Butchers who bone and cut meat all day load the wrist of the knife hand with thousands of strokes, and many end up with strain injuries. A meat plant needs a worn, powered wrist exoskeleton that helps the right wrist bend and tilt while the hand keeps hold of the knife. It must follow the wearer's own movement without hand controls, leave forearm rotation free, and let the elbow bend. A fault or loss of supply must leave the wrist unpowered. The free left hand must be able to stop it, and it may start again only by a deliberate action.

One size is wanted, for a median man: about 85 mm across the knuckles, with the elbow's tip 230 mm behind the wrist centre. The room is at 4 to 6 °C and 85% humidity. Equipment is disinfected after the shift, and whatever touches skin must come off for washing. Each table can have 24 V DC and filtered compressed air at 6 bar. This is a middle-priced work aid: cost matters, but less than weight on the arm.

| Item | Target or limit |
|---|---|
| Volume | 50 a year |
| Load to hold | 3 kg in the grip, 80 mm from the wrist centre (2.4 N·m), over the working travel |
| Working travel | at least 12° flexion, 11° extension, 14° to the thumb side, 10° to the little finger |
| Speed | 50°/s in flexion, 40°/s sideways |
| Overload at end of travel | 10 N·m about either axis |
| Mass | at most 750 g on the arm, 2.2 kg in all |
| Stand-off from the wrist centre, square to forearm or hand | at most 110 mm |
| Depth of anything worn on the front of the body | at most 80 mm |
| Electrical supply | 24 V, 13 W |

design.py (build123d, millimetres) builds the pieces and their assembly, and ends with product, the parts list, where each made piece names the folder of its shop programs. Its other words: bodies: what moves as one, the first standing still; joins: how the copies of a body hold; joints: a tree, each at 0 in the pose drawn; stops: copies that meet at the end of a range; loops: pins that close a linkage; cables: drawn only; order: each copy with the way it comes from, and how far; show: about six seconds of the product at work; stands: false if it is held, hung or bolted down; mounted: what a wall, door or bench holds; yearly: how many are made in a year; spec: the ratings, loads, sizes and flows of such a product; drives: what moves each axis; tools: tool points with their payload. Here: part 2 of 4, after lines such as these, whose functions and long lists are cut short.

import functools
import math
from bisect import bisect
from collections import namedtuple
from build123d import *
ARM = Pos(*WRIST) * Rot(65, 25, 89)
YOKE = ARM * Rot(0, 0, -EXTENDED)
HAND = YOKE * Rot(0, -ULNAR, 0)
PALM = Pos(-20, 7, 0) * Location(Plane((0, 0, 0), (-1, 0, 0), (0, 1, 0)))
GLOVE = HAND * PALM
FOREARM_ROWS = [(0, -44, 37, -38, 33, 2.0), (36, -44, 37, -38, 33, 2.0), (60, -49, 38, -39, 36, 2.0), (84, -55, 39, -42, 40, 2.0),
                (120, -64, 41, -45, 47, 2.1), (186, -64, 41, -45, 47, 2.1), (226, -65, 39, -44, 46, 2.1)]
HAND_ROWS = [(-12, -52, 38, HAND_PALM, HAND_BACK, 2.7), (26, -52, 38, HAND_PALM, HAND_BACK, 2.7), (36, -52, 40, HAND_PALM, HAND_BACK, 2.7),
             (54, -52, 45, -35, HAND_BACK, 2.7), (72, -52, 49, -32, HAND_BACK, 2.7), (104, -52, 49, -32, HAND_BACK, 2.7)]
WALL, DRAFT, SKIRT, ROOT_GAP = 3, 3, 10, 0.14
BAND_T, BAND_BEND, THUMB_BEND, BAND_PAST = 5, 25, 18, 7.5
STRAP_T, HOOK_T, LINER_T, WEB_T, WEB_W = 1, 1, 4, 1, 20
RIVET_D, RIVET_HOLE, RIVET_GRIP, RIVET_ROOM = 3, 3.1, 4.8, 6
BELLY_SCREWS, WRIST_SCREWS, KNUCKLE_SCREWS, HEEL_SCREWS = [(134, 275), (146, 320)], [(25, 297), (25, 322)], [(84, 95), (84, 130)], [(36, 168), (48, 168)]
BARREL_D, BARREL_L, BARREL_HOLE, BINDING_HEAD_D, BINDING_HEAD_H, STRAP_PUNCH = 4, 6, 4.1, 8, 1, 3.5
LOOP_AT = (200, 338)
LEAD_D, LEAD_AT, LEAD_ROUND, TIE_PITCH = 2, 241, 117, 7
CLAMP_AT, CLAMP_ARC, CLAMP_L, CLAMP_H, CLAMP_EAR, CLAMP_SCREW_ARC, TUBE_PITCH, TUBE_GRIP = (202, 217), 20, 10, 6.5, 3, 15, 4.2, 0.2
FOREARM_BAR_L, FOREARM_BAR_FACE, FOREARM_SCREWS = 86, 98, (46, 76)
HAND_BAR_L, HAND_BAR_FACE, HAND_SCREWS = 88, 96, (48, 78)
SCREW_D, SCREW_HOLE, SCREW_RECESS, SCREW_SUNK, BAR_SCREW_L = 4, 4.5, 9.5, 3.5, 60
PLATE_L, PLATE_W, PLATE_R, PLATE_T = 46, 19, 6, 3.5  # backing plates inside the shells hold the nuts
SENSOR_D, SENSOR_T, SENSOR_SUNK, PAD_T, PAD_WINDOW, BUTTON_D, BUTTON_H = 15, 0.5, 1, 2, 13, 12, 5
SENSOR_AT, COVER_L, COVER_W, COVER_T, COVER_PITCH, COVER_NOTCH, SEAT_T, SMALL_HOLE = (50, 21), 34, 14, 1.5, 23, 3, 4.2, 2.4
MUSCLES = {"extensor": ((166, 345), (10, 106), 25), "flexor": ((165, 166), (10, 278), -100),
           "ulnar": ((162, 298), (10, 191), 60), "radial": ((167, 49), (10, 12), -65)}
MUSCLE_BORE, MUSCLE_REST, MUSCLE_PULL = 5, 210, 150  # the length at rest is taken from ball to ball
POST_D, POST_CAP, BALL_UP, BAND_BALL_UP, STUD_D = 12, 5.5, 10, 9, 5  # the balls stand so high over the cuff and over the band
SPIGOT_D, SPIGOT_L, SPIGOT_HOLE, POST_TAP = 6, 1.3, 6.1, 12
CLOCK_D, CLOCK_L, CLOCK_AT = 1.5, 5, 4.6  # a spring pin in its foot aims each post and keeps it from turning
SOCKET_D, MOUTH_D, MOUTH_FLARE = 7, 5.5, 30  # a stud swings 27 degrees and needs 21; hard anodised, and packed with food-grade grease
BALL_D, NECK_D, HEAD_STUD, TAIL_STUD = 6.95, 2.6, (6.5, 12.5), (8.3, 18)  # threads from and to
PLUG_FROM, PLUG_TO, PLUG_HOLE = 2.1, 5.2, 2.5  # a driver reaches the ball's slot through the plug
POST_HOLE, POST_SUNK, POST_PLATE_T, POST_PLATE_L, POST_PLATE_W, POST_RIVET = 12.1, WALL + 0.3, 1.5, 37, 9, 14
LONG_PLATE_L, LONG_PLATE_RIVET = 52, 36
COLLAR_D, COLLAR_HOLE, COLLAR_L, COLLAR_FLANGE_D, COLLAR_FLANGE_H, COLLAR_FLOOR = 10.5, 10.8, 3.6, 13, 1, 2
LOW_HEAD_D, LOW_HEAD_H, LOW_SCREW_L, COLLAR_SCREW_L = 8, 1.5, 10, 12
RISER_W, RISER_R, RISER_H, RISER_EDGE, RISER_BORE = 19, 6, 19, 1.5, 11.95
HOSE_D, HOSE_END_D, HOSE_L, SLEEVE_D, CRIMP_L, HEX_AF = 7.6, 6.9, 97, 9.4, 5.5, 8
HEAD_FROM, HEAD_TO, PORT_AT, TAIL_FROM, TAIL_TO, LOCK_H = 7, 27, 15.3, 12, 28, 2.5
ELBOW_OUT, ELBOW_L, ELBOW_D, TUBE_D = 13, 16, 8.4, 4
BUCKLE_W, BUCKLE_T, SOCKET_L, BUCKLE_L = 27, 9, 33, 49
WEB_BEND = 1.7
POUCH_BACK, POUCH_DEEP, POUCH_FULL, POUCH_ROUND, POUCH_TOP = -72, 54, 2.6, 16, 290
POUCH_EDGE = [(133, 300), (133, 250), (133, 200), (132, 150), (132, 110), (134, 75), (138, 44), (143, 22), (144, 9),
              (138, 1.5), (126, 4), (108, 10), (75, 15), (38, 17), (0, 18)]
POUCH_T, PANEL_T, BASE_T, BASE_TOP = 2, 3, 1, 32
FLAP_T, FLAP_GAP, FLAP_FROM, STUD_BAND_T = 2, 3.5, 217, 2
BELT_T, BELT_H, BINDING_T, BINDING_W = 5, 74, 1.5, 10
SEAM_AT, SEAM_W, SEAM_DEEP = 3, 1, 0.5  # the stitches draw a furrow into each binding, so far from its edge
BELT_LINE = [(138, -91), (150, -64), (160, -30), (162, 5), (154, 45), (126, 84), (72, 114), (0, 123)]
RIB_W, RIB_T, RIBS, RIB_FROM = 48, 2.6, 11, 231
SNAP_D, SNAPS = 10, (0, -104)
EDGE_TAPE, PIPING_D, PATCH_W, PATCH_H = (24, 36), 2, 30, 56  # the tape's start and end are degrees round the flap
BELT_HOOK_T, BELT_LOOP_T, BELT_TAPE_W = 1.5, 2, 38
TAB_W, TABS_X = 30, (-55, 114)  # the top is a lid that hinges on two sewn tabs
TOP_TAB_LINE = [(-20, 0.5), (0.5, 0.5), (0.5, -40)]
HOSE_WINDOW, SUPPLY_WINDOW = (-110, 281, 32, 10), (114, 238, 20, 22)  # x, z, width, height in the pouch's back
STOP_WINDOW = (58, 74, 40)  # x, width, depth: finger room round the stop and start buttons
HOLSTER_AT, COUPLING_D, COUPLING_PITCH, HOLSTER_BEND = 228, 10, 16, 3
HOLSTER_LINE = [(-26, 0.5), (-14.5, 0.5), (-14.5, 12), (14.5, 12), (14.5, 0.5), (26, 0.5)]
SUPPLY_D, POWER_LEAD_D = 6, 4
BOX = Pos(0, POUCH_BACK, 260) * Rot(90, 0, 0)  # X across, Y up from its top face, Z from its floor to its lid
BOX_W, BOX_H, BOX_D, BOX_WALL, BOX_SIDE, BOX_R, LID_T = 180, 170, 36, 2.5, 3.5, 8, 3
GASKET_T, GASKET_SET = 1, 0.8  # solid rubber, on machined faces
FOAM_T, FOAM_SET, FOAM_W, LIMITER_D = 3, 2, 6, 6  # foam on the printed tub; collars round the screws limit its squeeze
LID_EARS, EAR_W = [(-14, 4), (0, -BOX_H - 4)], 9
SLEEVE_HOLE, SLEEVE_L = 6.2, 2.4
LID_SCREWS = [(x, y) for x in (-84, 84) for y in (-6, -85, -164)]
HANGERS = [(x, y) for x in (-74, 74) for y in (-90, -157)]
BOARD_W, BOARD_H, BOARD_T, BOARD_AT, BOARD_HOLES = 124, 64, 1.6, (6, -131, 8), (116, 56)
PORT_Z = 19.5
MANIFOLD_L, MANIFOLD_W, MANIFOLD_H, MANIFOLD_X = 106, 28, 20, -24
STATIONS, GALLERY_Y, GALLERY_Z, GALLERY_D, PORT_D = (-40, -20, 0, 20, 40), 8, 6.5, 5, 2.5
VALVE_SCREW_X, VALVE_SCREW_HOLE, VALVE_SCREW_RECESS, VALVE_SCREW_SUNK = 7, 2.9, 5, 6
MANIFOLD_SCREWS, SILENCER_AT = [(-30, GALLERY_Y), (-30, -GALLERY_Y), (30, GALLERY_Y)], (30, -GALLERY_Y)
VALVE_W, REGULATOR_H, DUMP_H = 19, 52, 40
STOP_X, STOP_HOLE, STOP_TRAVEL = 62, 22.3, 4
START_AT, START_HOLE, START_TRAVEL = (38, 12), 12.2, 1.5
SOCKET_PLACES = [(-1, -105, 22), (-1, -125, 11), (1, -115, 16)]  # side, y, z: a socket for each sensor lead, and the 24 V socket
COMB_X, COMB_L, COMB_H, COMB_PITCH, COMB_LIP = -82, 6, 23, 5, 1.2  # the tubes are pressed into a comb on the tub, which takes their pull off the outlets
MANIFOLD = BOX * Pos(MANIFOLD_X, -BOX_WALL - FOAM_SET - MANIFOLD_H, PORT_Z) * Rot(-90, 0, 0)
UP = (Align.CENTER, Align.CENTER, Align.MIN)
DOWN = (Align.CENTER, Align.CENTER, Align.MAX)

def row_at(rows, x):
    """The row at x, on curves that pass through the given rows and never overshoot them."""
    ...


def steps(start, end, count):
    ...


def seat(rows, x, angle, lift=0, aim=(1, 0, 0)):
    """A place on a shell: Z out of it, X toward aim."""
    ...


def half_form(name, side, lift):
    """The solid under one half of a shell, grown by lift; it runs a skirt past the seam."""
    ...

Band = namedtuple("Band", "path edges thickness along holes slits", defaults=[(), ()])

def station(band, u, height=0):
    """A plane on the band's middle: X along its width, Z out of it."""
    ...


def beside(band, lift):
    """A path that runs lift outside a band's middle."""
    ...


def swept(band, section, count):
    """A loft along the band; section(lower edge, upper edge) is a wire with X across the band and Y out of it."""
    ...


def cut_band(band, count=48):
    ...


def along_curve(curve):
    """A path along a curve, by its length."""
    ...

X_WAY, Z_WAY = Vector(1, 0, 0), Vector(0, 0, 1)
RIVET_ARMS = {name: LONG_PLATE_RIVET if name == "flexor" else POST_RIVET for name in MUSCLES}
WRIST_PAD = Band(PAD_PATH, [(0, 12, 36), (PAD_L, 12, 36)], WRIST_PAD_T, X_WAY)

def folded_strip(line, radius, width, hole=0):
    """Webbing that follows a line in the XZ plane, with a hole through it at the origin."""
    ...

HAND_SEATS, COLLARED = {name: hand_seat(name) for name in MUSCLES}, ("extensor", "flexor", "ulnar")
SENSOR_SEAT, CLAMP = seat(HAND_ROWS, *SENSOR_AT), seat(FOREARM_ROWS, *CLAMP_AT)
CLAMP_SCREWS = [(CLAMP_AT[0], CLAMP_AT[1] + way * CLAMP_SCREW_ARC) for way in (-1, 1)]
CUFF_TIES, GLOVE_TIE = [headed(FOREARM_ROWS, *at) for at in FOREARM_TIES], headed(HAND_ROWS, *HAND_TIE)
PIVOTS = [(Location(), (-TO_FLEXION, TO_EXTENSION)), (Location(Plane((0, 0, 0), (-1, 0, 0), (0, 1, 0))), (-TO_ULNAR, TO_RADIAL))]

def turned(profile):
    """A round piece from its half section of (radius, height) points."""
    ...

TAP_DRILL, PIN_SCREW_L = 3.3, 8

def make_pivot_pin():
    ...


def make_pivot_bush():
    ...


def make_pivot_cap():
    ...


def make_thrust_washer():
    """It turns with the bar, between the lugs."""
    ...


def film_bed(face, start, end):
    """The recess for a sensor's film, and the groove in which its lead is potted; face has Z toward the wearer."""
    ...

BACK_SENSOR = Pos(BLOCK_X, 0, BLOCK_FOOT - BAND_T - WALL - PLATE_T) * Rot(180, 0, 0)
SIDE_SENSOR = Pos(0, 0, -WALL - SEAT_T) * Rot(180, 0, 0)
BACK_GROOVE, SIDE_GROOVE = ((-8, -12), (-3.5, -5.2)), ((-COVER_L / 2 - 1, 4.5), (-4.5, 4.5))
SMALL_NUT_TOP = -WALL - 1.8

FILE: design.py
def make_sensor_seat():
    bed = film_bed(SIDE_SENSOR, *SIDE_GROOVE)
    with BuildPart() as part:
        with BuildSketch(Plane.XY.offset(-WALL - SEAT_T)):
            RectangleRounded(COVER_L, PLATE_W, PLATE_R)
        extrude(amount=SEAT_T + 2)
        add(SENSOR_SEAT.inverse() * half_form("hand", 1, -WALL), mode=Mode.INTERSECT)
        with GridLocations(COVER_PITCH, 1, 2, 1):
            Cylinder(SMALL_HOLE / 2, 30, mode=Mode.SUBTRACT)
        with BuildSketch(Plane.XY.offset(SMALL_NUT_TOP)):
            with GridLocations(COVER_PITCH, 1, 2, 1):
                RegularPolygon(2.05, 6, major_radius=False, rotation=30)
        extrude(amount=-SEAT_T, mode=Mode.SUBTRACT)
        add(bed, mode=Mode.SUBTRACT)
    return part.part


def disc(d, height):
    with BuildPart() as part:
        Cylinder(d / 2, height, align=UP)
    return part.part


def make_cable_tie():
    """It passes the wall twice and goes round both leads; its head lies inside, along the wall."""
    room = WALL + LEAD_D + 0.5
    with BuildPart() as part:
        with BuildSketch(Plane.YZ):
            with Locations((0, 0.05 - room / 2)):
                RectangleRounded(TIE_PITCH + 1, room + 2, 1.3)
                RectangleRounded(TIE_PITCH - 1, room, 0.3, mode=Mode.SUBTRACT)
        extrude(amount=1.2, both=True)
        with Locations((0, TIE_PITCH / 2 + 1.8, -room - 0.6)):
            Box(4, 3.6, 3)
    return part.part


BUNDLE_W = len(MUSCLES) * TUBE_PITCH + 2 * LEAD_D + 0.6


def make_bundle_tie():
    with BuildPart() as part:
        with BuildSketch():
            SlotOverall(BUNDLE_W + 2, TUBE_D - TUBE_GRIP + 2)
            SlotOverall(BUNDLE_W, TUBE_D - TUBE_GRIP, mode=Mode.SUBTRACT)
        extrude(amount=1.2, both=True)
        with Locations((0, TUBE_D / 2 + 2, 0)):
            Box(3.6, 3, 4)
    return part.part


def make_force_sensor():
    return disc(SENSOR_D, SENSOR_T)


# ================================================================ posts and muscles
MOUTH_X = math.sqrt(SOCKET_D ** 2 - MOUTH_D ** 2) / 2
POST_EDGE = 0.5


# Each kind of post: how high its ball stands over its foot.
BALLS = {"Post": POST_SUNK + BALL_UP, "Hand post": BAND_BALL_UP, "Palm post": RISER_H + BAND_BALL_UP}
CLOCK_DEEP = CLOCK_L - SPIGOT_L


def post_profile(ball):
    """Half section of a post, from its spigot up."""
    return [(0, -SPIGOT_L), (SPIGOT_D / 2 - 0.3, -SPIGOT_L), (SPIGOT_D / 2, 0.3 - SPIGOT_L), (SPIGOT_D / 2, 0), (POST_D / 2, 0),
            (POST_D / 2, ball + POST_CAP - POST_EDGE), (POST_D / 2 - POST_EDGE, ball + POST_CAP), (0, ball + POST_CAP)]


def post_tap(ball):
    """How far up a post is tapped; in a short one the thread runs out into the socket."""
    return min(ball - 1, POST_TAP)


def post(ball):
    """The ball goes in from behind; the muscle pulls it into the spherical seat round the flared mouth."""
    with BuildPart() as part:
        add(turned(post_profile(ball)))
        with Locations((0, 0, post_tap(ball))):
            Cylinder(SCREW_D / 2, 20, align=DOWN, mode=Mode.SUBTRACT)
            Cylinder(TAP_DRILL / 2, 3, mode=Mode.SUBTRACT)
        with Locations((CLOCK_AT, 0, 0)):
            Cylinder(CLOCK_D / 2, CLOCK_DEEP, align=UP, mode=Mode.SUBTRACT)
        with Locations(Pos(0, 0, ball) * Rot(0, 90, 0)):
            Sphere(SOCKET_D / 2, mode=Mode.SUBTRACT)
            Cylinder(SOCKET_D / 2, POST_D, align=DOWN, mode=Mode.SUBTRACT)
            with Locations((0, 0, MOUTH_X)):
                Cone(MOUTH_D / 2, MOUTH_D / 2 + 5 * math.tan(math.radians(MOUTH_FLARE)), 5, align=UP, mode=Mode.SUBTRACT)
    return part.part


def make_post():
    return post(BALLS["Post"])


def make_hand_post():
    return post(BALLS["Hand post"])


def make_palm_post():
    return post(BALLS["Palm post"])  # its foot is knurled for the riser


def riveted_plate(length, arm):
    """The muscle pulls toward +X: that arm hangs on the rivet and the other presses on the wall. The notch takes the post's pin."""
    with BuildPart() as part:
        with BuildSketch():
            with Locations((arm + (POST_PLATE_W - length) / 2, 0)):
                SlotOverall(length, POST_PLATE_W)
            Circle(POST_D / 2 - 0.2)
            Circle(SPIGOT_HOLE / 2, mode=Mode.SUBTRACT)
            SlotCenterPoint((CLOCK_AT / 2, 0), (CLOCK_AT + 0.1, 0), CLOCK_D + 0.1, mode=Mode.SUBTRACT)
            with Locations((arm, 0)):
                Circle(RIVET_HOLE / 2, mode=Mode.SUBTRACT)
        extrude(amount=POST_PLATE_T)
    return part.part


def make_post_plate():
    return riveted_plate(POST_PLATE_L, POST_RIVET)


def make_long_post_plate():
    return riveted_plate(LONG_PLATE_L, LONG_PLATE_RIVET)


COLLAR_END = -COLLAR_L - COLLAR_FLANGE_H
COLLAR_PROFILE = [(SCREW_HOLE / 2, 0), (COLLAR_D / 2 - 0.3, 0), (COLLAR_D / 2, -0.3), (COLLAR_D / 2, -COLLAR_L), (COLLAR_FLANGE_D / 2, -COLLAR_L), (COLLAR_FLANGE_D / 2, COLLAR_END),
                  (LOW_HEAD_D / 2 + 0.25, COLLAR_END), (LOW_HEAD_D / 2 + 0.25, -COLLAR_FLOOR), (SCREW_HOLE / 2, -COLLAR_FLOOR)]


def make_post_collar():
    return turned(COLLAR_PROFILE)


BALL_BACK, BALL_SLOT_W, BALL_SLOT_DEEP, NECK_R = 3, 1, 1.1, 0.5


def stud_section(thread):
    """Half section of a ball stud: X is the radius, Y runs from the ball's centre to the tip."""
    start, end = thread
    back, neck = math.sqrt(BALL_D ** 2 / 4 - BALL_BACK ** 2), math.sqrt(BALL_D ** 2 - NECK_D ** 2) / 2
    with BuildSketch() as section:
        with BuildLine():
            ThreePointArc((back, -BALL_BACK), (BALL_D / 2, 0), (NECK_D / 2, neck))
            Polyline((NECK_D / 2, neck), (NECK_D / 2, start), (STUD_D / 2 - 0.5, start), (STUD_D / 2, start + 0.5), (STUD_D / 2, end - 0.5),
                     (STUD_D / 2 - 0.5, end), (0, end), (0, -BALL_BACK), (back, -BALL_BACK))
        make_face()
        fillet([v for v in section.vertices() if abs(v.X - NECK_D / 2) < 1e-6], NECK_R)
    return section.sketch


def ball_stud(thread):
    with BuildPart() as part:
        revolve(Plane.XZ * stud_section(thread), Axis.Z)
        with Locations((0, 0, -BALL_BACK)):
            Box(10, BALL_SLOT_W, BALL_SLOT_DEEP, align=UP, mode=Mode.SUBTRACT)
    return part.part


def make_head_stud():
    return ball_stud(HEAD_STUD)


def make_tail_stud():
    return ball_stud(TAIL_STUD)


CUP_D = 6
CUP_TIP = SOCKET_D / 2 / math.sin(math.radians(59))
CUP_RIM, CUP_HOLE = (CUP_TIP - d / 2 / math.tan(math.radians(59)) for d in (CUP_D, PLUG_HOLE))
PLUG_PROFILE = [(PLUG_HOLE / 2, CUP_HOLE), (CUP_D / 2, CUP_RIM), (CUP_D / 2, PLUG_FROM), (SOCKET_D / 2 - 0.15, PLUG_FROM), (SOCKET_D / 2 + 0.03, PLUG_FROM + 0.3),
                (SOCKET_D / 2 + 0.03, PLUG_TO), (PLUG_HOLE / 2, PLUG_TO)]  # its seat is knurled


def make_post_plug():
    return turned(PLUG_PROFILE)


def hexagon(af, z0, z1):
    with BuildPart() as part:
        with BuildSketch(Plane.XY.offset(z0)):
            RegularPolygon(af / 2, 6, major_radius=False, rotation=30)
        extrude(amount=z1 - z0)
        add(turned([(0, z0), (af / 2, z0), (0.6 * af, z0 + 0.06 * af), (0.6 * af, z1 - 0.06 * af), (af / 2, z1), (0, z1)]), mode=Mode.INTERSECT)
    return part.part


def sleeve(z0, z1):
    r = SLEEVE_D / 2
    return turned([(0, z0), (r - 0.7, z0), (r, z0 + 0.7), (r, z0 + 2), (r - 0.4, z0 + 2.4), (r, z0 + 2.8), (r, z1 - 0.6), (r - 0.4, z1), (0, z1)])


def make_muscle_head():
    with BuildPart() as part:
        add([hexagon(HEX_AF, HEAD_FROM, 18), sleeve(18, HEAD_TO)])
        with Locations((0, 0, HEAD_FROM)):
            Cylinder(STUD_D / 2, 6.2, align=UP, mode=Mode.SUBTRACT)
        with Locations((0, 0, HEAD_TO)):
            Cylinder(HOSE_D / 2, CRIMP_L, align=DOWN, mode=Mode.SUBTRACT)
        with Locations((0, 0, PORT_AT - 1.5)):
            Cylinder(1.5, 20, align=UP, mode=Mode.SUBTRACT)
        with Locations(Pos(0, 0, PORT_AT) * Rot(0, 90, 0)):
            Cylinder(1.5, 10, align=UP, mode=Mode.SUBTRACT)
    return part.part


def make_muscle_tail():
    with BuildPart() as part:
        add([turned([(0, TAIL_FROM), (3.7, TAIL_FROM), (3.7, 18), (0, 18)]), sleeve(18, TAIL_TO)])
        with Locations((0, 0, TAIL_FROM)):
            Cylinder(STUD_D / 2, 9, align=UP, mode=Mode.SUBTRACT)
        with Locations((0, 0, TAIL_TO)):
            Cylinder(HOSE_END_D / 2, CRIMP_L, align=DOWN, mode=Mode.SUBTRACT)
    return part.part


def tube(outside, bore, z0, z1):
    return turned([(bore / 2, z0), (outside / 2, z0), (outside / 2, z1), (bore / 2, z1)])


def make_muscle_hose():
    end, slide = HEAD_TO + HOSE_L, HOSE_END_D / 2 + 0.03
    return turned([(MUSCLE_BORE / 2, HEAD_TO - CRIMP_L), (HOSE_D / 2, HEAD_TO - CRIMP_L), (HOSE_D / 2, end), (slide, end), (slide, HEAD_TO), (MUSCLE_BORE / 2, HEAD_TO)])


def make_muscle_hose_end():
    return tube(HOSE_END_D, MUSCLE_BORE, TAIL_TO - CRIMP_L, TAIL_TO + HOSE_L)


ELBOW_STEM = ELBOW_OUT - HEX_AF / 2


def make_elbow_stem():
    with BuildPart() as part:
        add([hexagon(6, 0, 4.2), tube(3, 1.5, -2.4, 0), tube(4.6, 1.5, 4.2, ELBOW_STEM - 3.8), tube(3.4, 1.5, 4.2, ELBOW_STEM - 1.6)])
        Cylinder(0.75, 30, mode=Mode.SUBTRACT)
    return part.part


def make_elbow_body():
    with BuildPart() as part:
        with Locations((0, 0, ELBOW_STEM - 3.8)):
            Cylinder(3, 3.8, align=UP)
        with Locations(Pos(0, 0, ELBOW_STEM) * Rot(0, 90, 0)):
            add(turned([(0, -3.4), (2.2, -3.4), (3.2, -2.2), (3.2, 3.6), (ELBOW_D / 2, 4.4), (ELBOW_D / 2, ELBOW_L - 2.5), (3, ELBOW_L - 2), (3, ELBOW_L - 1),
                        (3.8, ELBOW_L - 1), (3.8, ELBOW_L), (TUBE_D / 2, ELBOW_L), (TUBE_D / 2, 4), (1, 4), (1, -1), (0, -1)]))
        Cylinder(0.75, ELBOW_STEM, align=UP, mode=Mode.SUBTRACT)
        Cylinder(1.7, ELBOW_STEM - 1.6, align=UP, mode=Mode.SUBTRACT)
    return part.part


Muscle = namedtuple("Muscle", "head_post tail_post head tail port")


def facing(place, point):
    """The place, turned about its Z until its X faces the point."""
    ahead = (place.inverse() * Pos(point)).position
    return place * Rot(0, 0, math.degrees(math.atan2(ahead.Y, ahead.X)))


def tail_kind(name):
    return "Palm post" if name == "flexor" else "Hand post"


def muscle(name):
    """Where a muscle's posts, ends and air port stand. A post on the cuff faces the wrist; one on the band faces it when the wrist is straight."""
    on_arm, _, turn = MUSCLES[name]
    upper, lower = seat(FOREARM_ROWS, *on_arm, -POST_SUNK, aim=(-1, 0, 0)), HAND_SEATS[name] * Pos(0, 0, BAND_T)
    top, low = upper * Pos(0, 0, BALLS["Post"]), lower * Pos(0, 0, BALLS[tail_kind(name)])
    head_post, tail_post = ARM * upper, GLOVE * facing(lower, (PALM.inverse() * top).position)
    a, b = (ARM * top).position, (GLOVE * low).position
    way, out = (b - a).normalized(), Plane(head_post).z_dir
    out -= way * way.dot(out)
    head, tail = Location(Plane(a, out, way)) * Rot(0, 0, turn), Location(Plane(b, out, -way))
    return Muscle(head_post, tail_post, head, tail, head * Pos(HEX_AF / 2, 0, PORT_AT) * Rot(0, 90, 0))


RIG = [muscle(name) for name in MUSCLES]
BAND_HOLES = [(GLOVE.inverse() * m.tail_post * Pos(x, 0, 1), d) for m in RIG for x, d in ((0, SPIGOT_HOLE), (CLOCK_AT, CLOCK_D + 0.05))]


# ================================================================ anchor buckle, for 20 mm webbing
def buckle_prongs(play):
    with BuildPart() as part:
        with BuildSketch(Plane.XY.offset(2 - play)):
            for way in (1, -1):
                Polygon(*[(x, way * y) for x, y in [(SOCKET_L, 6.5), (SOCKET_L, 9.5), (28, 9.5), (28, 12.3), (22, 11.8), (17, 9), (17, 6.5)]][::way], align=None)
            if play:
                offset(amount=play, kind=Kind.INTERSECTION)
        extrude(amount=BUCKLE_T - 4 + 2 * play)
    return part.part


def make_buckle_socket():
    with BuildPart() as part:
        with BuildSketch():
            Rectangle(SOCKET_L, BUCKLE_W, align=(Align.MIN, Align.CENTER))
            with Locations((22.5, BUCKLE_W / 2 + 3.5), (22.5, -BUCKLE_W / 2 - 3.5)):
                Circle(7, mode=Mode.SUBTRACT)
        extrude(amount=BUCKLE_T)
        chamfer(part.faces().sort_by(Axis.Z)[-1].edges(), 0.8)
        with Locations((2, 0, 0)):
            Box(9, WEB_W + 1.5, 30, mode=Mode.SUBTRACT)
        with Locations(Pos(1.8, 0, 4.55) * Rot(90, 0, 0)):
            Cylinder(1.8, WEB_W + 3)
        add(buckle_prongs(0.1), mode=Mode.SUBTRACT)
    return part.part


def make_buckle_plug():
    with BuildPart() as part:
        with BuildSketch():
            with Locations(((SOCKET_L + BUCKLE_L) / 2, 0)):
                RectangleRounded(BUCKLE_L - SOCKET_L, BUCKLE_W, 2)
        extrude(amount=BUCKLE_T)
        chamfer(part.faces().sort_by(Axis.Z)[-1].edges(), 0.8)
        with Locations((41, 0, 0)):
            Box(10, WEB_W + 1.5, 30, mode=Mode.SUBTRACT)
        with Locations((48, 0, 0)):
            Box(8, WEB_W + 1.5, 9, mode=Mode.SUBTRACT)
        with Locations(Pos(40, 0, 4.3) * Rot(90, 0, 0)):
            Cylinder(1.85, WEB_W + 3)
        add(buckle_prongs(0))
    return part.part


# ================================================================ pouch and belt
POUCH_HALF = POUCH_EDGE[0][0]


def pouch_edge(lift):
    """The pouch's edge as seen from the front, from its upper right corner round the bottom, grown by lift."""
    points = [Vector(x, z) for x, z in POUCH_EDGE] + [Vector(-x, z) for x, z in POUCH_EDGE[-2::-1]]
    ahead = [(points[min(k + 1, len(points) - 1)] - p).normalized() + (p - points[max(k - 1, 0)]).normalized() if 0 < k < len(points) - 1
             else Vector(0, 1 if k else -1) for k, p in enumerate(points)]
    return [p + Vector(-a.Y, a.X).normalized() * lift for p, a in zip(points, ahead)]


EDGE_SPANS = [0] + [sum((b - a).length for a, b in zip(pouch_edge(0)[:k], pouch_edge(0)[1:])) for k in range(1, 2 * len(POUCH_EDGE) - 1)]


def pouch_bulge(angle, lift):
    """Share of the half width, and depth, of the pouch's front at an angle from its edge."""
    c, s = math.cos(math.radians(angle)), math.sin(math.radians(angle))
    r = (abs(c) ** POUCH_FULL + abs(s) ** POUCH_FULL) ** (-1 / POUCH_FULL)
    return r * c, r * s * (POUCH_DEEP + lift)


@functools.cache
def pouch_form(lift, start=0):
    """The filled pouch, lofted from its edge (or, if start is negative, from that many degrees behind it) toward its front."""
    sections, sag = [], POUCH_EDGE[-1][1] - lift
    for angle in steps(start, 78, 11):
        share, deep = pouch_bulge(angle, lift)
        points = [Vector(p.X * share, POUCH_BACK - deep, p.Y + POUCH_ROUND * (1 - share) * (1 - p.Y / POUCH_EDGE[0][1]) + max(sag - p.Y, 0) * (1 - share ** 2))
                  for p in pouch_edge(lift)]
        sections.append(Wire([Edge.make_spline(points, parameters=EDGE_SPANS), Edge.make_line(points[-1], points[0])]))
    return Solid.make_loft(sections)


def pouch_skin(lift, thickness, top):
    with BuildPart() as part:
        add(pouch_form(lift + thickness))
        split(bisect_by=Plane.XY.offset(top), keep=Keep.BOTTOM)
        add(pouch_form(lift, -6), mode=Mode.SUBTRACT)
    return part.part


def make_pouch_front():
    return pouch_skin(-POUCH_T, POUCH_T, POUCH_TOP - 2)


def make_pouch_base():
    return pouch_skin(0, BASE_T, BASE_TOP)


def make_pouch_back():
    """It carries the box; its upper part reaches out to the flap's ends and is sewn into the belt."""
    with BuildPart() as part:
        with BuildSketch():
            points = pouch_edge(0)
            add(Face(Wire([Edge.make_spline(points, parameters=EDGE_SPANS), Edge.make_line(points[-1], points[0])])))
            with Locations((0, FLAP_FROM)):
                Rectangle(2 * (POUCH_HALF + FLAP_GAP + FLAP_T), BELT_H, align=(Align.CENTER, Align.MIN))
            with Locations((0, POUCH_TOP)):
                Rectangle(400, 40, align=(Align.CENTER, Align.MIN), mode=Mode.SUBTRACT)
            for x, z, w, h in (HOSE_WINDOW, SUPPLY_WINDOW):
                with Locations((x, z)):
                    RectangleRounded(w, h, 4, mode=Mode.SUBTRACT)
            with Locations(*[(x, BOX.position.Z + y) for x, y in HANGERS]):
                Circle(SLEEVE_HOLE / 2, mode=Mode.SUBTRACT)
        extrude(amount=PANEL_T, dir=(0, 0, 1))
    return part.part


def round_pouch(angle, lift):
    """A point of the pouch's plan, from its right edge (0 degrees) round the front to its left edge."""
    share, deep = pouch_bulge(angle, lift)
    return Vector(-share * (POUCH_HALF + lift), POUCH_BACK - deep, 0)


FLAP_MID, FLAP_OUT = FLAP_GAP + FLAP_T / 2, FLAP_GAP + FLAP_T
SNAP_Z, SNAP_SHANK = FLAP_FROM + 4.5, 4
SNAP_ANGLES = [min(steps(0, 180, 180), key=lambda a: abs(round_pouch(a, FLAP_MID).X - x)) for x in SNAPS]
FLAP = Band(lambda a: round_pouch(a, FLAP_MID), [(0, FLAP_FROM, POUCH_TOP), (180, FLAP_FROM, POUCH_TOP)], FLAP_T, Z_WAY,
            [(a, SNAP_Z, SNAP_SHANK + 0.2) for a in SNAP_ANGLES])
SNAP_SEATS = [Location(station(FLAP, a, SNAP_Z)) for a in SNAP_ANGLES]
# The studs' bases are set in a strip of webbing that is sewn on the pouch's front, under the flap
STUD_BAND = Band(beside(FLAP, STUD_BAND_T / 2 - FLAP_MID), [(a, FLAP_FROM - BINDING_T, FLAP_FROM - BINDING_T + WEB_W) for a in (24, 120)], STUD_BAND_T, Z_WAY,
                 [(a, SNAP_Z, SNAP_SHANK + 0.2) for a in SNAP_ANGLES])


def make_stud_band():
    return cut_band(STUD_BAND, 30)


def make_pouch_flap():
    return cut_band(FLAP, 36)


def make_pouch_top():
    with BuildPart() as part:
        with BuildSketch():
            with BuildLine():
                front = Spline(*[round_pouch(a, FLAP_OUT) for a in steps(0, 180, 24)])
                Polyline(front @ 1, front @ 1 + (0, PANEL_T), front @ 0 + (0, PANEL_T), front @ 0)
            make_face()
            with Locations((STOP_WINDOW[0], POUCH_BACK - 1)):
                RectangleRounded(*STOP_WINDOW[1:], 12, align=(Align.CENTER, Align.MAX), mode=Mode.SUBTRACT)
        extrude(amount=FLAP_T, dir=(0, 0, 1))
    return part.part


def make_top_tab():
    return folded_strip(TOP_TAB_LINE, WEB_BEND, TAB_W)


def make_edge_tape():
    return cut_band(Band(lambda a: round_pouch(a, FLAP_OUT + WEB_T / 2), [(a, FLAP_FROM + BINDING_W - BINDING_T, POUCH_TOP) for a in EDGE_TAPE], WEB_T, Z_WAY), 6)


def make_piping():
    band, drop = FLAP._replace(edges=[(24, 0, 0), (156, 0, 0)]), FLAP_FROM - BINDING_T - PIPING_D / 2
    with BuildPart() as part:
        add(swept(band, lambda a, b: Wire.make_circle(PIPING_D / 2, Plane((drop, PIPING_D / 2, 0))), 30))
    return part.part


def belt_rise(y):
    """The belt rides up toward the small of the back."""
    return row_at([(-100, 0), (-85, 0), (-45, 11), (0, 38), (45, 60), (130, 72)], y)[0]


def belt_wing(points, rise=1):
    path, length = along_curve(Edge.make_spline([Vector(p) for p in points]))
    lows = [(s, FLAP_FROM + rise * belt_rise(path(s).Y)) for s in steps(0, length, 24)]
    return Band(path, [(s, low, low + BELT_H) for s, low in lows], BELT_T, Z_WAY)


def nearest(band, point):
    return min(steps(0, band.edges[-1][0], 400), key=lambda s: (band.path(s) - point).length)


def lap_tape(wing, side, thickness):
    """A tape on a wing's outer (1) or inner (-1) face, where the wings lap."""
    ends = sorted(nearest(wing, SHORT_WING.path(s)) for s in LAP)
    lows = [(s, FLAP_FROM + belt_rise(wing.path(s).Y) + BINDING_W) for s in steps(*ends, 8)]
    return Band(beside(wing, side * (BELT_T + thickness) / 2), [(s, low, low + BELT_TAPE_W) for s, low in lows], thickness, Z_WAY)

# The long wing runs from the wearer's left round the back and laps inside the short one, on hook and loop.
RIGHT_LINE, LAP = [(-x, y) for x, y in BELT_LINE], (5, 95)
SHORT_WING = belt_wing([(-100, 103)] + RIGHT_LINE[5::-1], 0.8)
LONG_WING = belt_wing(BELT_LINE + [(-56, 112), *map(beside(SHORT_WING, -BELT_T - BELT_HOOK_T - BELT_LOOP_T), (0, 28, 56, 84, 110))])
BELT_HOOK, BELT_LOOP = lap_tape(SHORT_WING, -1, BELT_HOOK_T), lap_tape(LONG_WING, 1, BELT_LOOP_T)
HOLSTER = Location(station(LONG_WING, HOLSTER_AT, sum(row_at(LONG_WING.edges, HOLSTER_AT)) / 2)) * Pos(0, 0, BELT_T / 2)
AIR_NIPPLE, POWER_COUPLING = (HOLSTER * Pos(way * COUPLING_PITCH / 2, 0, COUPLING_D / 2 + 1.5) * Rot(90, 0, 0) for way in (-1, 1))
COUPLING_WAIST, COUPLING_TAIL = WEB_W / 2 + 1, 22


def make_holster():
    return folded_strip(HOLSTER_LINE, HOLSTER_BEND, WEB_W)


def coupling(tail_d, tip):
    """A body with a waist for the webbing; tip is the half section of its mating end, from its shoulder on."""
    r, waist = COUPLING_D / 2, COUPLING_WAIST
    return turned([(0, 10 - COUPLING_TAIL), (tail_d / 2, 10 - COUPLING_TAIL), (tail_d / 2, -COUPLING_TAIL), (r + 0.5, -COUPLING_TAIL), (r + 1.5, 2 - COUPLING_TAIL), (r + 1.5, -waist),
                   (r, -waist), (r, waist), (r + 1.5, waist), (r + 1.5, waist + 3), *[(d / 2, waist + 3 + z) for d, z in tip]])


def make_air_nipple():
    return coupling(SUPPLY_D, [(7.8, 0), (7.8, 4), (6, 5), (6, 7), (7.8, 8), (7.8, 10), (6.8, 14), (5, 14), (5, 0), (0, 0)])


def make_power_coupling():
    return coupling(POWER_LEAD_D, [(8, 0), (8, 7), (5.6, 7), (5.6, 1), (0, 1)])


def make_long_wing():
    return cut_band(LONG_WING, 64)


def make_short_wing():
    return cut_band(SHORT_WING, 30)


def hem(edge, inward, thickness):
    """Section of a tape that is folded over an edge at X = edge; the cloth lies toward inward."""
    t, out, leg = thickness / 2, thickness / 2 + BINDING_T, edge + inward * (BINDING_W - BINDING_T)
    seam = [(leg - inward * (SEAM_AT - k * SEAM_W / 2), out - SEAM_DEEP * (k == 0)) for k in (-1, 0, 1)]
    half = [(edge + inward, out), *seam, (leg, out), (leg, t), (edge, t)]
    corners = half + [(x, -y) for x, y in half[::-1]]
    crown = [corners[-1], (edge - inward, -out + 1), (edge - inward * (BINDING_T + 0.5), 0), (edge - inward, out - 1), corners[0]]
    return Wire([*Wire.make_polygon(corners, close=False).edges(), Edge.make_spline(crown)])


def binding(band, upper, count):
    with BuildPart() as part:
        add(swept(band, lambda a, b: hem(b, -1, band.thickness) if upper else hem(a, 1, band.thickness), count))
        for u, height, d in band.holes:
            with Locations(station(band, u, height)):
                Cylinder(d / 2, 12, mode=Mode.SUBTRACT)
    return part.part


def make_long_top_binding():
    return binding(LONG_WING, True, 64)


def make_long_low_binding():
    return binding(LONG_WING, False, 64)


def make_short_top_binding():
    return binding(SHORT_WING, True, 30)


def make_short_low_binding():
    return binding(SHORT_WING, False, 30)


def wing_piping(wing, end, count):
    """It is caught in the seam of a wing's lower binding."""
    band = wing._replace(edges=[(s, *row_at(wing.edges, s)) for s in steps(0, end, 24)])
    with BuildPart() as part:
        add(swept(band, lambda a, b: Wire.make_circle(PIPING_D / 2, Plane((a + BINDING_W - BINDING_T + PIPING_D / 2, (BELT_T + PIPING_D) / 2, 0))), count))
    return part.part


def make_long_piping():
    return wing_piping(LONG_WING, BELT_LOOP.edges[0][0] - PIPING_D, 48)


def make_short_piping():
    return wing_piping(SHORT_WING, SHORT_WING.edges[-1][0], 30)


def make_flap_binding():
    return binding(FLAP._replace(edges=[(24, FLAP_FROM, POUCH_TOP), (156, FLAP_FROM, POUCH_TOP)]), False, 30)


WING_END = station(LONG_WING, LONG_WING.edges[-1][0], LONG_WING.edges[-1][1])


def make_end_binding():
    """The tape over the long wing's free end: X up the edge, Y into the wing, Z through it."""
    with BuildPart() as part:
        with BuildSketch(Plane.YZ.offset(BINDING_W - BINDING_T)):
            add(Face(hem(0, 1, BELT_T)))
        extrude(amount=BELT_H - 2 * (BINDING_W - BINDING_T), dir=(1, 0, 0))
    return part.part


def ribbed_band():
    """The elastic band runs from the short wing across the flap and through the keeper onto the long wing."""
    on = lambda wing, s, lift: beside(wing, BELT_T / 2 + RIB_T / 2 + lift)(s)
    end = SHORT_WING.edges[-1][0]
    points = [on(SHORT_WING, end - s, 0) for s in (130, 100, 70, 40, 15, 0)] + [round_pouch(a, FLAP_OUT + RIB_T / 2) for a in steps(44, 136, 8)]
    points += [on(LONG_WING, s, lift) for s, lift in ((0, 0), (15, 0), (40, 2), (66, 4.2), (95, 2), (125, 0), (155, 0), (185, 0))]
    path, length = along_curve(Edge.make_spline([Vector(p) for p in points]))
    lows = [(s, RIB_FROM + (1 if path(s).X > 0 else 0.8) * belt_rise(path(s).Y) - 1) for s in steps(0, length, 40)]
    return Band(path, [(s, low, low + RIB_W) for s, low in lows], RIB_T, Z_WAY)


RIBBED = ribbed_band()
KEEPER_S = nearest(RIBBED, LONG_WING.path(66))
KEEPER = Location(station(RIBBED, KEEPER_S, row_at(RIBBED.edges, KEEPER_S)[0] + RIB_W / 2))


def make_ribbed_band():
    def ribs(low, high):
        t, pitch = RIB_T / 2, (high - low) / RIBS
        crowns = [Edge.make_three_point_arc((low + k * pitch, 0), (low + (k + 0.5) * pitch, t), (low + (k + 1) * pitch, 0)) for k in range(RIBS)]
        return Wire([*crowns, *Wire.make_polygon([(high, 0), (high, -t), (low, -t), (low, 0)], close=False).edges()])
    with BuildPart() as part:
        add(swept(RIBBED, ribs, 70))
    return part.part


def make_keeper():
    with BuildPart() as part:
        with BuildSketch(Plane.XZ):
            with Locations((0, 1.2)):
                RectangleRounded(RIB_W + 12, RIB_T + 7, 3)
            RectangleRounded(RIB_W + 4, RIB_T + 0.4, 1, mode=Mode.SUBTRACT)
        extrude(amount=3, both=True)
    return part.part


def wing_patch(front, way):
    """Webbing that is sewn through the ribbed band onto a wing's front end."""
    start = nearest(RIBBED, front)
    lows = [(s, row_at(RIBBED.edges, s)[0] + (RIB_W - PATCH_H) / 2) for s in steps(*sorted((start, start + way * PATCH_W)), 4)]
    return cut_band(Band(beside(RIBBED, (RIB_T + WEB_T) / 2), [(s, low, low + PATCH_H) for s, low in lows], WEB_T, Z_WAY), 8)


def make_left_patch():
    return wing_patch(LONG_WING.path(2), 1)


def make_right_patch():
    return wing_patch(SHORT_WING.path(SHORT_WING.edges[-1][0] - 2), -1)


SNAP_HALF = FLAP_T / 2 + BINDING_T
SNAP_PARTING = 0.4 - SNAP_HALF  # the two halves meet here, sunk in the binding
SNAP_NUB = [(1.1, SNAP_PARTING), (1.1, SNAP_PARTING + 0.6), (1.45, SNAP_PARTING + 1), (1.1, SNAP_PARTING + 1.7), (0, SNAP_PARTING + 1.7)]


def make_press_stud():
    t, r = SNAP_HALF, SNAP_D / 2
    return turned([*SNAP_NUB[::-1], (r - 1, SNAP_PARTING), (r - 1, SNAP_PARTING + 0.3), (SNAP_SHANK / 2, SNAP_PARTING + 0.3), (SNAP_SHANK / 2, t), (r, t), (r, t + 0.9),
                   (r - 1, t + 1.8), (2.4, t + 1.8), (1.8, t + 1), (0, t + 1)])


def make_stud_base():
    inside, outside, r = -SNAP_HALF - STUD_BAND_T - 0.1, SNAP_PARTING - 0.3, SNAP_D / 2 - 1
    return turned([(0, inside - 0.3), (r, inside - 0.3), (r, inside), (SNAP_SHANK / 2, inside), (SNAP_SHANK / 2, outside), (r, outside), (r, SNAP_PARTING), *SNAP_NUB])


# ================================================================ control box
TOP_FACE = Plane((0, 0, 0), (1, 0, 0), (0, 1, 0))  # its Y runs toward the box's floor
FITTING_HOLES = [(at, 10) for at in [*((x, 0) for x in STATIONS), SILENCER_AT]] + [(at, 3.4) for at in MANIFOLD_SCREWS]
SIDE_FACES = [Location(Plane((side * BOX_W / 2, y, z), (0, -1, 0), (side, 0, 0))) for side, y, z in SOCKET_PLACES]
COMB_LANES = [PORT_Z + COMB_PITCH * (k - 1.5) for k in range(len(MUSCLES))]
BOARD_SCREWS = [(BOARD_AT[0] + i * BOARD_HOLES[0] / 2, BOARD_AT[1] + j * BOARD_HOLES[1] / 2) for i in (-1, 1) for j in (-1, 1)]
LID_BOSS, INSERT_L, LID_Z = 12, 5, BOX_D + FOAM_SET


def box_rim(side, end):
    """A frame of the tub's plan with the lid screws' bosses."""
    with BuildSketch() as rim:
        with Locations((0, -BOX_H / 2)):
            RectangleRounded(BOX_W, BOX_H, BOX_R)
        with BuildSketch(mode=Mode.SUBTRACT):
            with Locations((0, -BOX_H / 2)):
                Rectangle(BOX_W - 2 * side, BOX_H - 2 * end)
            with Locations(*LID_SCREWS):
                RectangleRounded(LID_BOSS, LID_BOSS, 3, mode=Mode.SUBTRACT)
    return rim.sketch


def lid_ears():
    """The screws in the middle of the long spans stand outside the seal."""
    with BuildSketch() as ears:
        for x, y in LID_EARS:
            with Locations((x, y)):
                Circle(EAR_W / 2)
            with Locations((x, y - math.copysign(EAR_W / 4, y))):
                Rectangle(EAR_W, EAR_W / 2)
    return ears.sketch


def make_box_tub():
    with BuildPart() as part:
        extrude(box_rim(BOX_SIDE, BOX_WALL), BOX_D, dir=(0, 0, 1))
        extrude(Pos(0, 0, BOX_D) * lid_ears(), 10, dir=(0, 0, -1))
        with BuildSketch():
            with Locations((0, -BOX_H / 2)):
                RectangleRounded(BOX_W, BOX_H, BOX_R)
        extrude(amount=BOX_WALL)
        with Locations(*BOARD_SCREWS):
            Cylinder(3.7, BOARD_AT[2], align=UP)
        with Locations(*HANGERS):
            Cylinder(5, 10, align=UP)
            Cylinder(2.5, 8, align=UP, mode=Mode.SUBTRACT)
        with Locations(*[(x, y, BOARD_AT[2]) for x, y in BOARD_SCREWS]):
            Cylinder(2, INSERT_L + 1, align=DOWN, mode=Mode.SUBTRACT)
        with Locations(*[(x, y, LID_Z) for x, y in LID_SCREWS + LID_EARS]):
            Cylinder(LIMITER_D / 2, FOAM_SET, align=DOWN)
            Cylinder(2, INSERT_L + 3, align=DOWN, mode=Mode.SUBTRACT)
        with Locations(*[Pos(MANIFOLD_X + x, -BOX_WALL, PORT_Z - y) * Rot(90, 0, 0) for x, y in MANIFOLD_SCREWS]):
            Cylinder(LIMITER_D / 2, FOAM_SET, align=UP)
        holes = [((MANIFOLD_X + x, y - PORT_Z), d) for (x, y), d in FITTING_HOLES] + [((STOP_X, -PORT_Z), STOP_HOLE), ((START_AT[0], -START_AT[1]), START_HOLE)]
        with BuildSketch(TOP_FACE):
            for at, d in holes:
                with Locations(at):
                    Circle(d / 2)
        extrude(amount=-BOX_WALL - FOAM_SET, mode=Mode.SUBTRACT)
        with Locations(*SIDE_FACES):
            Cylinder(4.1, BOX_SIDE, align=DOWN, mode=Mode.SUBTRACT)
        with BuildSketch(Plane.YZ.offset(COMB_X)):
            with Locations((0, PORT_Z)):
                Rectangle(COMB_H + COMB_LIP, len(COMB_LANES) * COMB_PITCH + 3, align=(Align.MIN, Align.CENTER))
            with Locations(*[(COMB_H, z) for z in COMB_LANES]):
                Circle(TUBE_D / 2, mode=Mode.SUBTRACT)
        extrude(amount=COMB_L / 2, both=True)
    return part.part


def make_box_lid():
    ears = lid_ears()
    with BuildPart() as part:
        with BuildSketch():
            with Locations((0, -BOX_H / 2)):
                RectangleRounded(BOX_W, BOX_H, BOX_R)
            add(ears)
            with Locations(*LID_SCREWS, *LID_EARS):
                Circle(1.7, mode=Mode.SUBTRACT)
        extrude(amount=LID_T, dir=(0, 0, 1))
    return part.part


def make_lid_gasket():
    frame = box_rim(FOAM_W, FOAM_W)
    with BuildPart() as part:
        with BuildSketch():
            add(frame)
            with Locations(*LID_SCREWS):
                Circle(LIMITER_D / 2, mode=Mode.SUBTRACT)
        extrude(amount=FOAM_T, dir=(0, 0, 1))
    return part.part


def make_hanger_washer():
    """Its sleeve passes the cloth and seats on the box."""
    return turned([(2.15, 0), (3, 0), (3, SLEEVE_L), (6, SLEEVE_L), (6, SLEEVE_L + 1), (2.15, SLEEVE_L + 1)])


VALVE_SCREWS = [(x + way * VALVE_SCREW_X, 0) for x in STATIONS for way in (-1, 1)]
VALVE_PORTS = [(x, y) for x in STATIONS for y in (-GALLERY_Y, 0, GALLERY_Y)]
# Tapped holes: thread, tap drill, thread depth, drilled depth.
PORT_TAP, FIXING_TAP, PLUG_TAP = (5, 4.2, 5.5, 8), (3, 2.5, 6.5, 8), (6, GALLERY_D, 9.5, MANIFOLD_L / 2)


def make_manifold():
    """Supply gallery at +Y, exhaust gallery at -Y. The last station is the dump valve, fed from the inlet above it; the others feed one outlet each."""
    with BuildPart() as part:
        Box(MANIFOLD_L, MANIFOLD_W, MANIFOLD_H, align=UP)
        for y in (GALLERY_Y, -GALLERY_Y):
            with Locations(Pos(0, y, GALLERY_Z) * Rot(0, 90, 0)):
                Cylinder(GALLERY_D / 2, MANIFOLD_L, mode=Mode.SUBTRACT)
                with Locations((0, 0, MANIFOLD_L / 2), (0, 0, -MANIFOLD_L / 2)):
                    Cylinder(PLUG_TAP[0] / 2, 2 * PLUG_TAP[2], mode=Mode.SUBTRACT)
        for x, y in VALVE_PORTS:
            with Locations((x, y)):
                Cylinder(PORT_D / 2, GALLERY_Z if y else MANIFOLD_H, align=UP, mode=Mode.SUBTRACT)
        for places, (thread, drill, tapped, deep) in (([(x, 0) for x in STATIONS], PORT_TAP), (MANIFOLD_SCREWS, FIXING_TAP),
                                                     ([SILENCER_AT], (*PORT_TAP[:3], MANIFOLD_H - GALLERY_Z))):
            with Locations(*[(x, y, MANIFOLD_H) for x, y in places]):
                Cylinder(thread / 2, tapped, align=DOWN, mode=Mode.SUBTRACT)
                Cylinder(drill / 2, deep, align=DOWN, mode=Mode.SUBTRACT)
        with Locations(*[(x, y, MANIFOLD_H) for x, y in VALVE_SCREWS]):
            CounterBoreHole(VALVE_SCREW_HOLE / 2, VALVE_SCREW_RECESS / 2, VALVE_SCREW_SUNK)
    return part.part


def manifold_gasket(width, thickness, holes):
    with BuildPart() as part:
        with BuildSketch():
            RectangleRounded(MANIFOLD_L, width, 2)
            for at, d in holes:
                with Locations(at):
                    Circle(d / 2, mode=Mode.SUBTRACT)
        extrude(amount=thickness)
    return part.part


def make_valve_gasket():
    return manifold_gasket(MANIFOLD_W, GASKET_T, [(at, 3) for at in VALVE_PORTS + VALVE_SCREWS])


def make_wall_gasket():
    return manifold_gasket(MANIFOLD_W + 3, FOAM_T, [(at, max(d, LIMITER_D)) for at, d in FITTING_HOLES])


def valve(height):
    """A flange valve: three ports in a row, two M2.5 holes, and a plug socket at its far end."""
    with BuildPart() as part:
        Box(VALVE_W, MANIFOLD_W, height, align=DOWN)
        fillet(part.edges().filter_by(Axis.Z), 1.5)
        with GridLocations(1, GALLERY_Y, 1, 3):
            Cylinder(PORT_D / 2, 8, align=DOWN, mode=Mode.SUBTRACT)
        with Locations(Pos(0, 0, -8) * Rot(90, 0, 0)):
            Cylinder(PORT_D / 2 + 0.25, 2 * GALLERY_Y + 4, mode=Mode.SUBTRACT)
        with GridLocations(2 * VALVE_SCREW_X, 1, 2, 1):
            Cylinder(1.25, 6, align=DOWN, mode=Mode.SUBTRACT)
        with Locations((0, 0, -height)):
            Box(12, 6, 4, align=DOWN)
    return part.part


def make_regulator():
    return valve(REGULATOR_H)


def make_dump_valve():
    return valve(DUMP_H)


OUTLET_H, STEM_H, INLET_AXIS, INLET_L, PLUG_EXIT = 14, 10, 16, 20, (-11, 0, 20)
INLET_TURN = -35


def make_outlet_fitting():
    """It is tightened by the hexagon in its bore."""
    r, hose, top = 4.5, TUBE_D / 2, OUTLET_H
    return turned([(1.2, -4), (2.5, -4), (2.5, 0), (4, 0), (4, 1), (r, 1), (r, top - 2), (hose + 0.8, top - 2), (hose + 0.8, top - 1), (r - 0.3, top - 1),
                   (r - 0.3, top), (hose, top), (hose, 3), (1.2, 3)])


def hexagon_stem(height):
    """An M5 thread under a hexagon of 8 across flats."""
    with BuildPart() as part:
        add([hexagon(8, 0, height), tube(5, 2.4, -4, 0)])
        Cylinder(1.2, 40, mode=Mode.SUBTRACT)
    return part.part


def make_inlet_fitting():
    with BuildPart() as part:
        add([hexagon_stem(STEM_H), tube(7, 2.4, STEM_H, INLET_AXIS)])
        with Locations(Pos(0, 0, INLET_AXIS) * Rot(0, 90, 0)):
            add(turned([(0, -4.5), (3, -4.5), (4.2, -3), (4.2, 4), (5.5, 6), (5.5, INLET_L - 2), (3.8, INLET_L - 2), (3.8, INLET_L - 1), (5.2, INLET_L - 1), (5.2, INLET_L), (0, INLET_L)]))
            Cylinder(1.5, INLET_L, align=UP, mode=Mode.SUBTRACT)
            with Locations((0, 0, 6)):
                Cylinder(SUPPLY_D / 2, INLET_L, align=UP, mode=Mode.SUBTRACT)
        Cylinder(1.2, INLET_AXIS + 1, align=UP, mode=Mode.SUBTRACT)
    return part.part


def make_silencer_stem():
    """It brings both hexagons out of the box's wall, where a socket reaches them."""
    with BuildPart() as part:
        add(hexagon_stem(STEM_H))
        with Locations((0, 0, STEM_H)):
            Cylinder(2.5, 5.5, align=DOWN, mode=Mode.SUBTRACT)
    return part.part


def make_silencer():
    with BuildPart() as part:
        add([hexagon_stem(4), turned([(1.2, 4), (3.3, 4), (3, 11), (0, 11), (0, 9), (1.2, 9)])])
    return part.part


def make_panel_socket():
    return turned([(0, 3), (2.8, 3), (2.8, 8), (4, 8), (4, 2.5), (5.5, 2.5), (5.5, 0), (4, 0), (4, -10), (2.8, -10), (2.8, -14), (0, -14)])


def make_angle_plug():
    with BuildPart() as part:
        add(turned([(4, 3), (5, 3), (5, 11), (4.4, 11), (4.4, 24), (3, 25), (0, 25), (0, 8), (4, 8)]))
        with Locations(Pos(0, 0, PLUG_EXIT[2]) * Rot(0, -90, 0)):
            Cone(4, 3, -PLUG_EXIT[0], align=UP)
    return part.part


def panel_nut(af, thread, height):
    with BuildPart() as part:
        add(hexagon(af, 0, height))
        Hole(thread / 2)
    return part.part


def panel_seal(outside, bore):
    return tube(outside, bore, -(GASKET_T + GASKET_SET) / 2, (GASKET_T - GASKET_SET) / 2)


def make_socket_nut():
    return panel_nut(10, 8, 2.5)


def make_stop_nut():
    return panel_nut(26, 22, 5)


def make_stop_switch():
    return turned([(0, 8), (6.05, 8), (6.05, 20), (11, 20), (14, 14), (14, 0), (11, 0), (11, -14), (10, -14), (10, -42), (0, -42)])


def make_stop_mushroom():
    return turned([(0, 8 + STOP_TRAVEL), (6, 8 + STOP_TRAVEL), (6, 27), (14, 27), (15, 28), (15, 33), (13, 36), (8, 37.5), (0, 38)])


def make_start_switch():
    return turned([(0, 1), (4.05, 1), (4.05, 5), (6.5, 5), (7, 4.5), (7, 0), (6, 0), (6, -12), (5, -12), (5, -22), (0, -22)])


def make_start_button():
    return turned([(0, 1 + START_TRAVEL), (4, 1 + START_TRAVEL), (4, 6.2), (3.7, 6.5), (0, 6.5)])


def make_start_nut():
    return panel_nut(14, 12, 2.5)


def make_board():
    with BuildPart() as part:
        with BuildSketch():
            RectangleRounded(BOARD_W, BOARD_H, 2)
            with GridLocations(*BOARD_HOLES, 2, 2):
                Circle(1.6, mode=Mode.SUBTRACT)
        extrude(amount=BOARD_T)
    return part.part


# ================================================================ standard parts
def screw(d, length, head_d, head_h, drive):
    """A screw with a round head; drive: "slot", "socket" or "cross"."""
    r, edge = head_d / 2, 0.1 * head_d if drive == "socket" else 0.2 * head_d
    with BuildPart() as part:
        add(turned([(0, -length), (0.4 * d, -length), (d / 2, 0.1 * d - length), (d / 2, 0), (r, 0), (r, head_h - edge / 2), (r - edge / 2, head_h), (0, head_h)]))
        with BuildSketch(Plane.XY.offset(head_h)):
            if drive == "socket":
                RegularPolygon(0.4 * d, 6, major_radius=False)
            elif drive == "slot":
                Rectangle(2 * head_d, 0.3 * d)
            else:
                Rectangle(d, 0.25 * d)
                Rectangle(0.25 * d, d)
        extrude(amount=-head_h / 2, mode=Mode.SUBTRACT)
    return part.part


def nut(d, af, height):
    with BuildPart() as part:
        add(hexagon(af, 0, height).rotate(Axis.Z, 30))
        Hole(d / 2)
    return part.part


def low_screw(length):
    with BuildPart() as part:
        add(turned([(0, -length), (1.6, -length), (2, 0.4 - length), (2, 0), (LOW_HEAD_D / 2, 0), (LOW_HEAD_D / 2, LOW_HEAD_H - 0.4), (LOW_HEAD_D / 2 - 0.4, LOW_HEAD_H), (0, LOW_HEAD_H)]))
        with BuildSketch(Plane.XY.offset(LOW_HEAD_H)):
            RegularPolygon(1, 6, major_radius=False)
        extrude(amount=-2, mode=Mode.SUBTRACT)
    return part.part


def make_strap_barrel():
    r, head = BINDING_HEAD_D / 2, -BINDING_HEAD_H
    return turned([(1.5, head), (r - 0.5, head), (r, 0.5 + head), (r, 0), (BARREL_D / 2, 0), (BARREL_D / 2, BARREL_L), (1.5, BARREL_L)])


def rivet(grip):
    head = [(2.6, 0), (2.3, 0.8), (1.4, 1.5), (0, 1.8)]
    return turned([(RIVET_D / 2, 0), *head, *[(r, -grip - z) for r, z in head[::-1]], (RIVET_D / 2, -grip)])


def set_screw(d, length):
    with BuildPart() as part:
        add(turned([(0, -length), (0.4 * d, -length), (d / 2, 0.1 * d - length), (d / 2, 0), (0, 0)]))
        with BuildSketch():
            RegularPolygon(d / 4, 6, major_radius=False)
        extrude(amount=-2, mode=Mode.SUBTRACT)
    return part.part


# ================================================================ assembly
HAND_BAR = HAND * PIVOTS[1][0]
AXES = [(YOKE, ARM), (YOKE * PIVOTS[1][0], HAND_BAR)]  # each pivot's frame on the yoke and on its bar
SENSORS = [HAND_BAR * BACK_SENSOR, GLOVE * SENSOR_SEAT * SIDE_SENSOR]
FILMS = [place * Pos(0, 0, -SENSOR_SUNK) for place in SENSORS]
HEAD_POSTS, PALM_POST, HAND_POSTS = [m.head_post for m in RIG], RIG[1].tail_post, [m.tail_post for m in RIG if m is not RIG[1]]
POSTS, POST_KINDS = HEAD_POSTS + [m.tail_post for m in RIG], ["Post"] * len(RIG) + [tail_kind(name) for name in MUSCLES]
COLLARS = [GLOVE * HAND_SEATS[name] for name in COLLARED]
FLIP = Rot(180, 0, 0)
POST_SCREWS = [place * Pos(0, 0, -POST_PLATE_T) * FLIP for place in HEAD_POSTS] + [GLOVE * HAND_SEATS["radial"] * FLIP]
RIVET_SEATS = [place * Pos(arm, 0, POST_SUNK) for place, arm in zip(HEAD_POSTS, RIVET_ARMS.values())] + [ARM * seat(FOREARM_ROWS, *LOOP_AT, RIVET_GRIP - WALL)]
TIES = [ARM * tie for tie in CUFF_TIES] + [GLOVE * GLOVE_TIE]
CLAMP_SEATS = [ARM * seat(FOREARM_ROWS, *at, CLAMP_EAR) for at in CLAMP_SCREWS]
STRAP_PLACES = [(ARM, FOREARM_ROWS, at) for at in BELLY_SCREWS + WRIST_SCREWS] + [(GLOVE, HAND_ROWS, at) for at in KNUCKLE_SCREWS + HEEL_SCREWS]
STRAP_SEATS = [frame * seat(rows, *at) for frame, rows, at in STRAP_PLACES]
BAR_SEATS = [ARM * Pos(x, 0, FOREARM_BAR_FACE) for x in FOREARM_SCREWS] + [HAND_BAR * Pos(x, 0, HAND_BAR_FACE) for x in HAND_SCREWS]
WRIST_MIDDLE = (sum(WRIST_PAD.edges[0][1:]) / 2, sum(FOREARM_ROWS[0][1:3]) / 2)
PALM_SIDE = Pos(*WRIST_MIDDLE) * Rot(0, 0, 180) * Pos(*WRIST_MIDDLE).inverse()
LEFT_END = Pos(0, 0, FLAP_FROM + BINDING_W - BINDING_T + POUCH_TOP) * Rot(0, 180, 0)
VALVES = [MANIFOLD * Pos(x, 0, -GASKET_SET) for x in STATIONS]
PORTS = [MANIFOLD * Pos(x, 0, MANIFOLD_H) for x in STATIONS]
INLET, EXHAUST = PORTS[-1] * Rot(0, 0, INLET_TURN), MANIFOLD * Pos(*SILENCER_AT, MANIFOLD_H)
STOP = BOX * Pos(STOP_X, GASKET_SET, PORT_Z) * Rot(-90, 0, 0)
START = BOX * Pos(START_AT[0], GASKET_SET, START_AT[1]) * Rot(-90, 0, 0)
*SENSOR_SOCKETS, POWER_SOCKET = SOCKETS = [BOX * face * Pos(0, 0, GASKET_SET) for face in SIDE_FACES]

# The tubes and sensor leads run side by side from the pouch's window to the clamp, 880 mm with a hanging loop: enough for an arm raised forward
# Rows: a point of the bundle's middle, the way it runs, and the way from the first tube to the leads.
BUNDLE = [((HOSE_WINDOW[0], POUCH_BACK + 1, HOSE_WINDOW[1]), (0, 1, 0), (-1, 0, 0)), ((-130, -36, 306), (-0.6, 0.7, 0.8), (-0.8, -0.6, 0)),
          ((-164, 14, 348), (-0.3, 1, 0.2), (-1, -0.3, 0)), ((-166, 84, 318), (0.4, 0.6, -0.8), (-1, 0, -0.5)), ((-116, 128, 216), (0.3, 0.2, -1), (-1, 0, -0.3)),
          ((-112, 166, 132), (-0.2, 1, 0), (-1, 0, 0)), ((-140, 186, 226), (-0.3, -0.2, 1), (-1, 0, -0.3)), ((-170, 120, 352), (-0.2, -0.7, 0.8), (-1, 0, -0.2)),
          ((-190, 16, 394), (-0.1, -1, -0.3), (-1, 0, 0))]
BUNDLE_PLACES = [Location(Plane(at, Vector(side) - Vector(ahead).normalized() * Vector(side).dot(Vector(ahead).normalized()), ahead)) for at, ahead, side in BUNDLE]

if __name__ == "__main__":
    post_, hand_post, plug, head_stud, tail_stud = make_post(), make_hand_post(), make_post_plug(), make_head_stud(), make_tail_stud()
    post_plate, collar, post_pin, plate_rivet = make_post_plate(), make_post_collar(), tube(CLOCK_D, 0.9, -SPIGOT_L, CLOCK_DEEP), rivet(RIVET_GRIP)
    post_screw, collar_screw, pivot_screw = map(low_screw, (LOW_SCREW_L, COLLAR_SCREW_L, PIN_SCREW_L))
    head, hose, hose_end, tail, stem, elbow = make_muscle_head(), make_muscle_hose(), make_muscle_hose_end(), make_muscle_tail(), make_elbow_stem(), make_elbow_body()
    pin, bush, thrust, cap = make_pivot_pin(), make_pivot_bush(), make_thrust_washer(), make_pivot_cap()
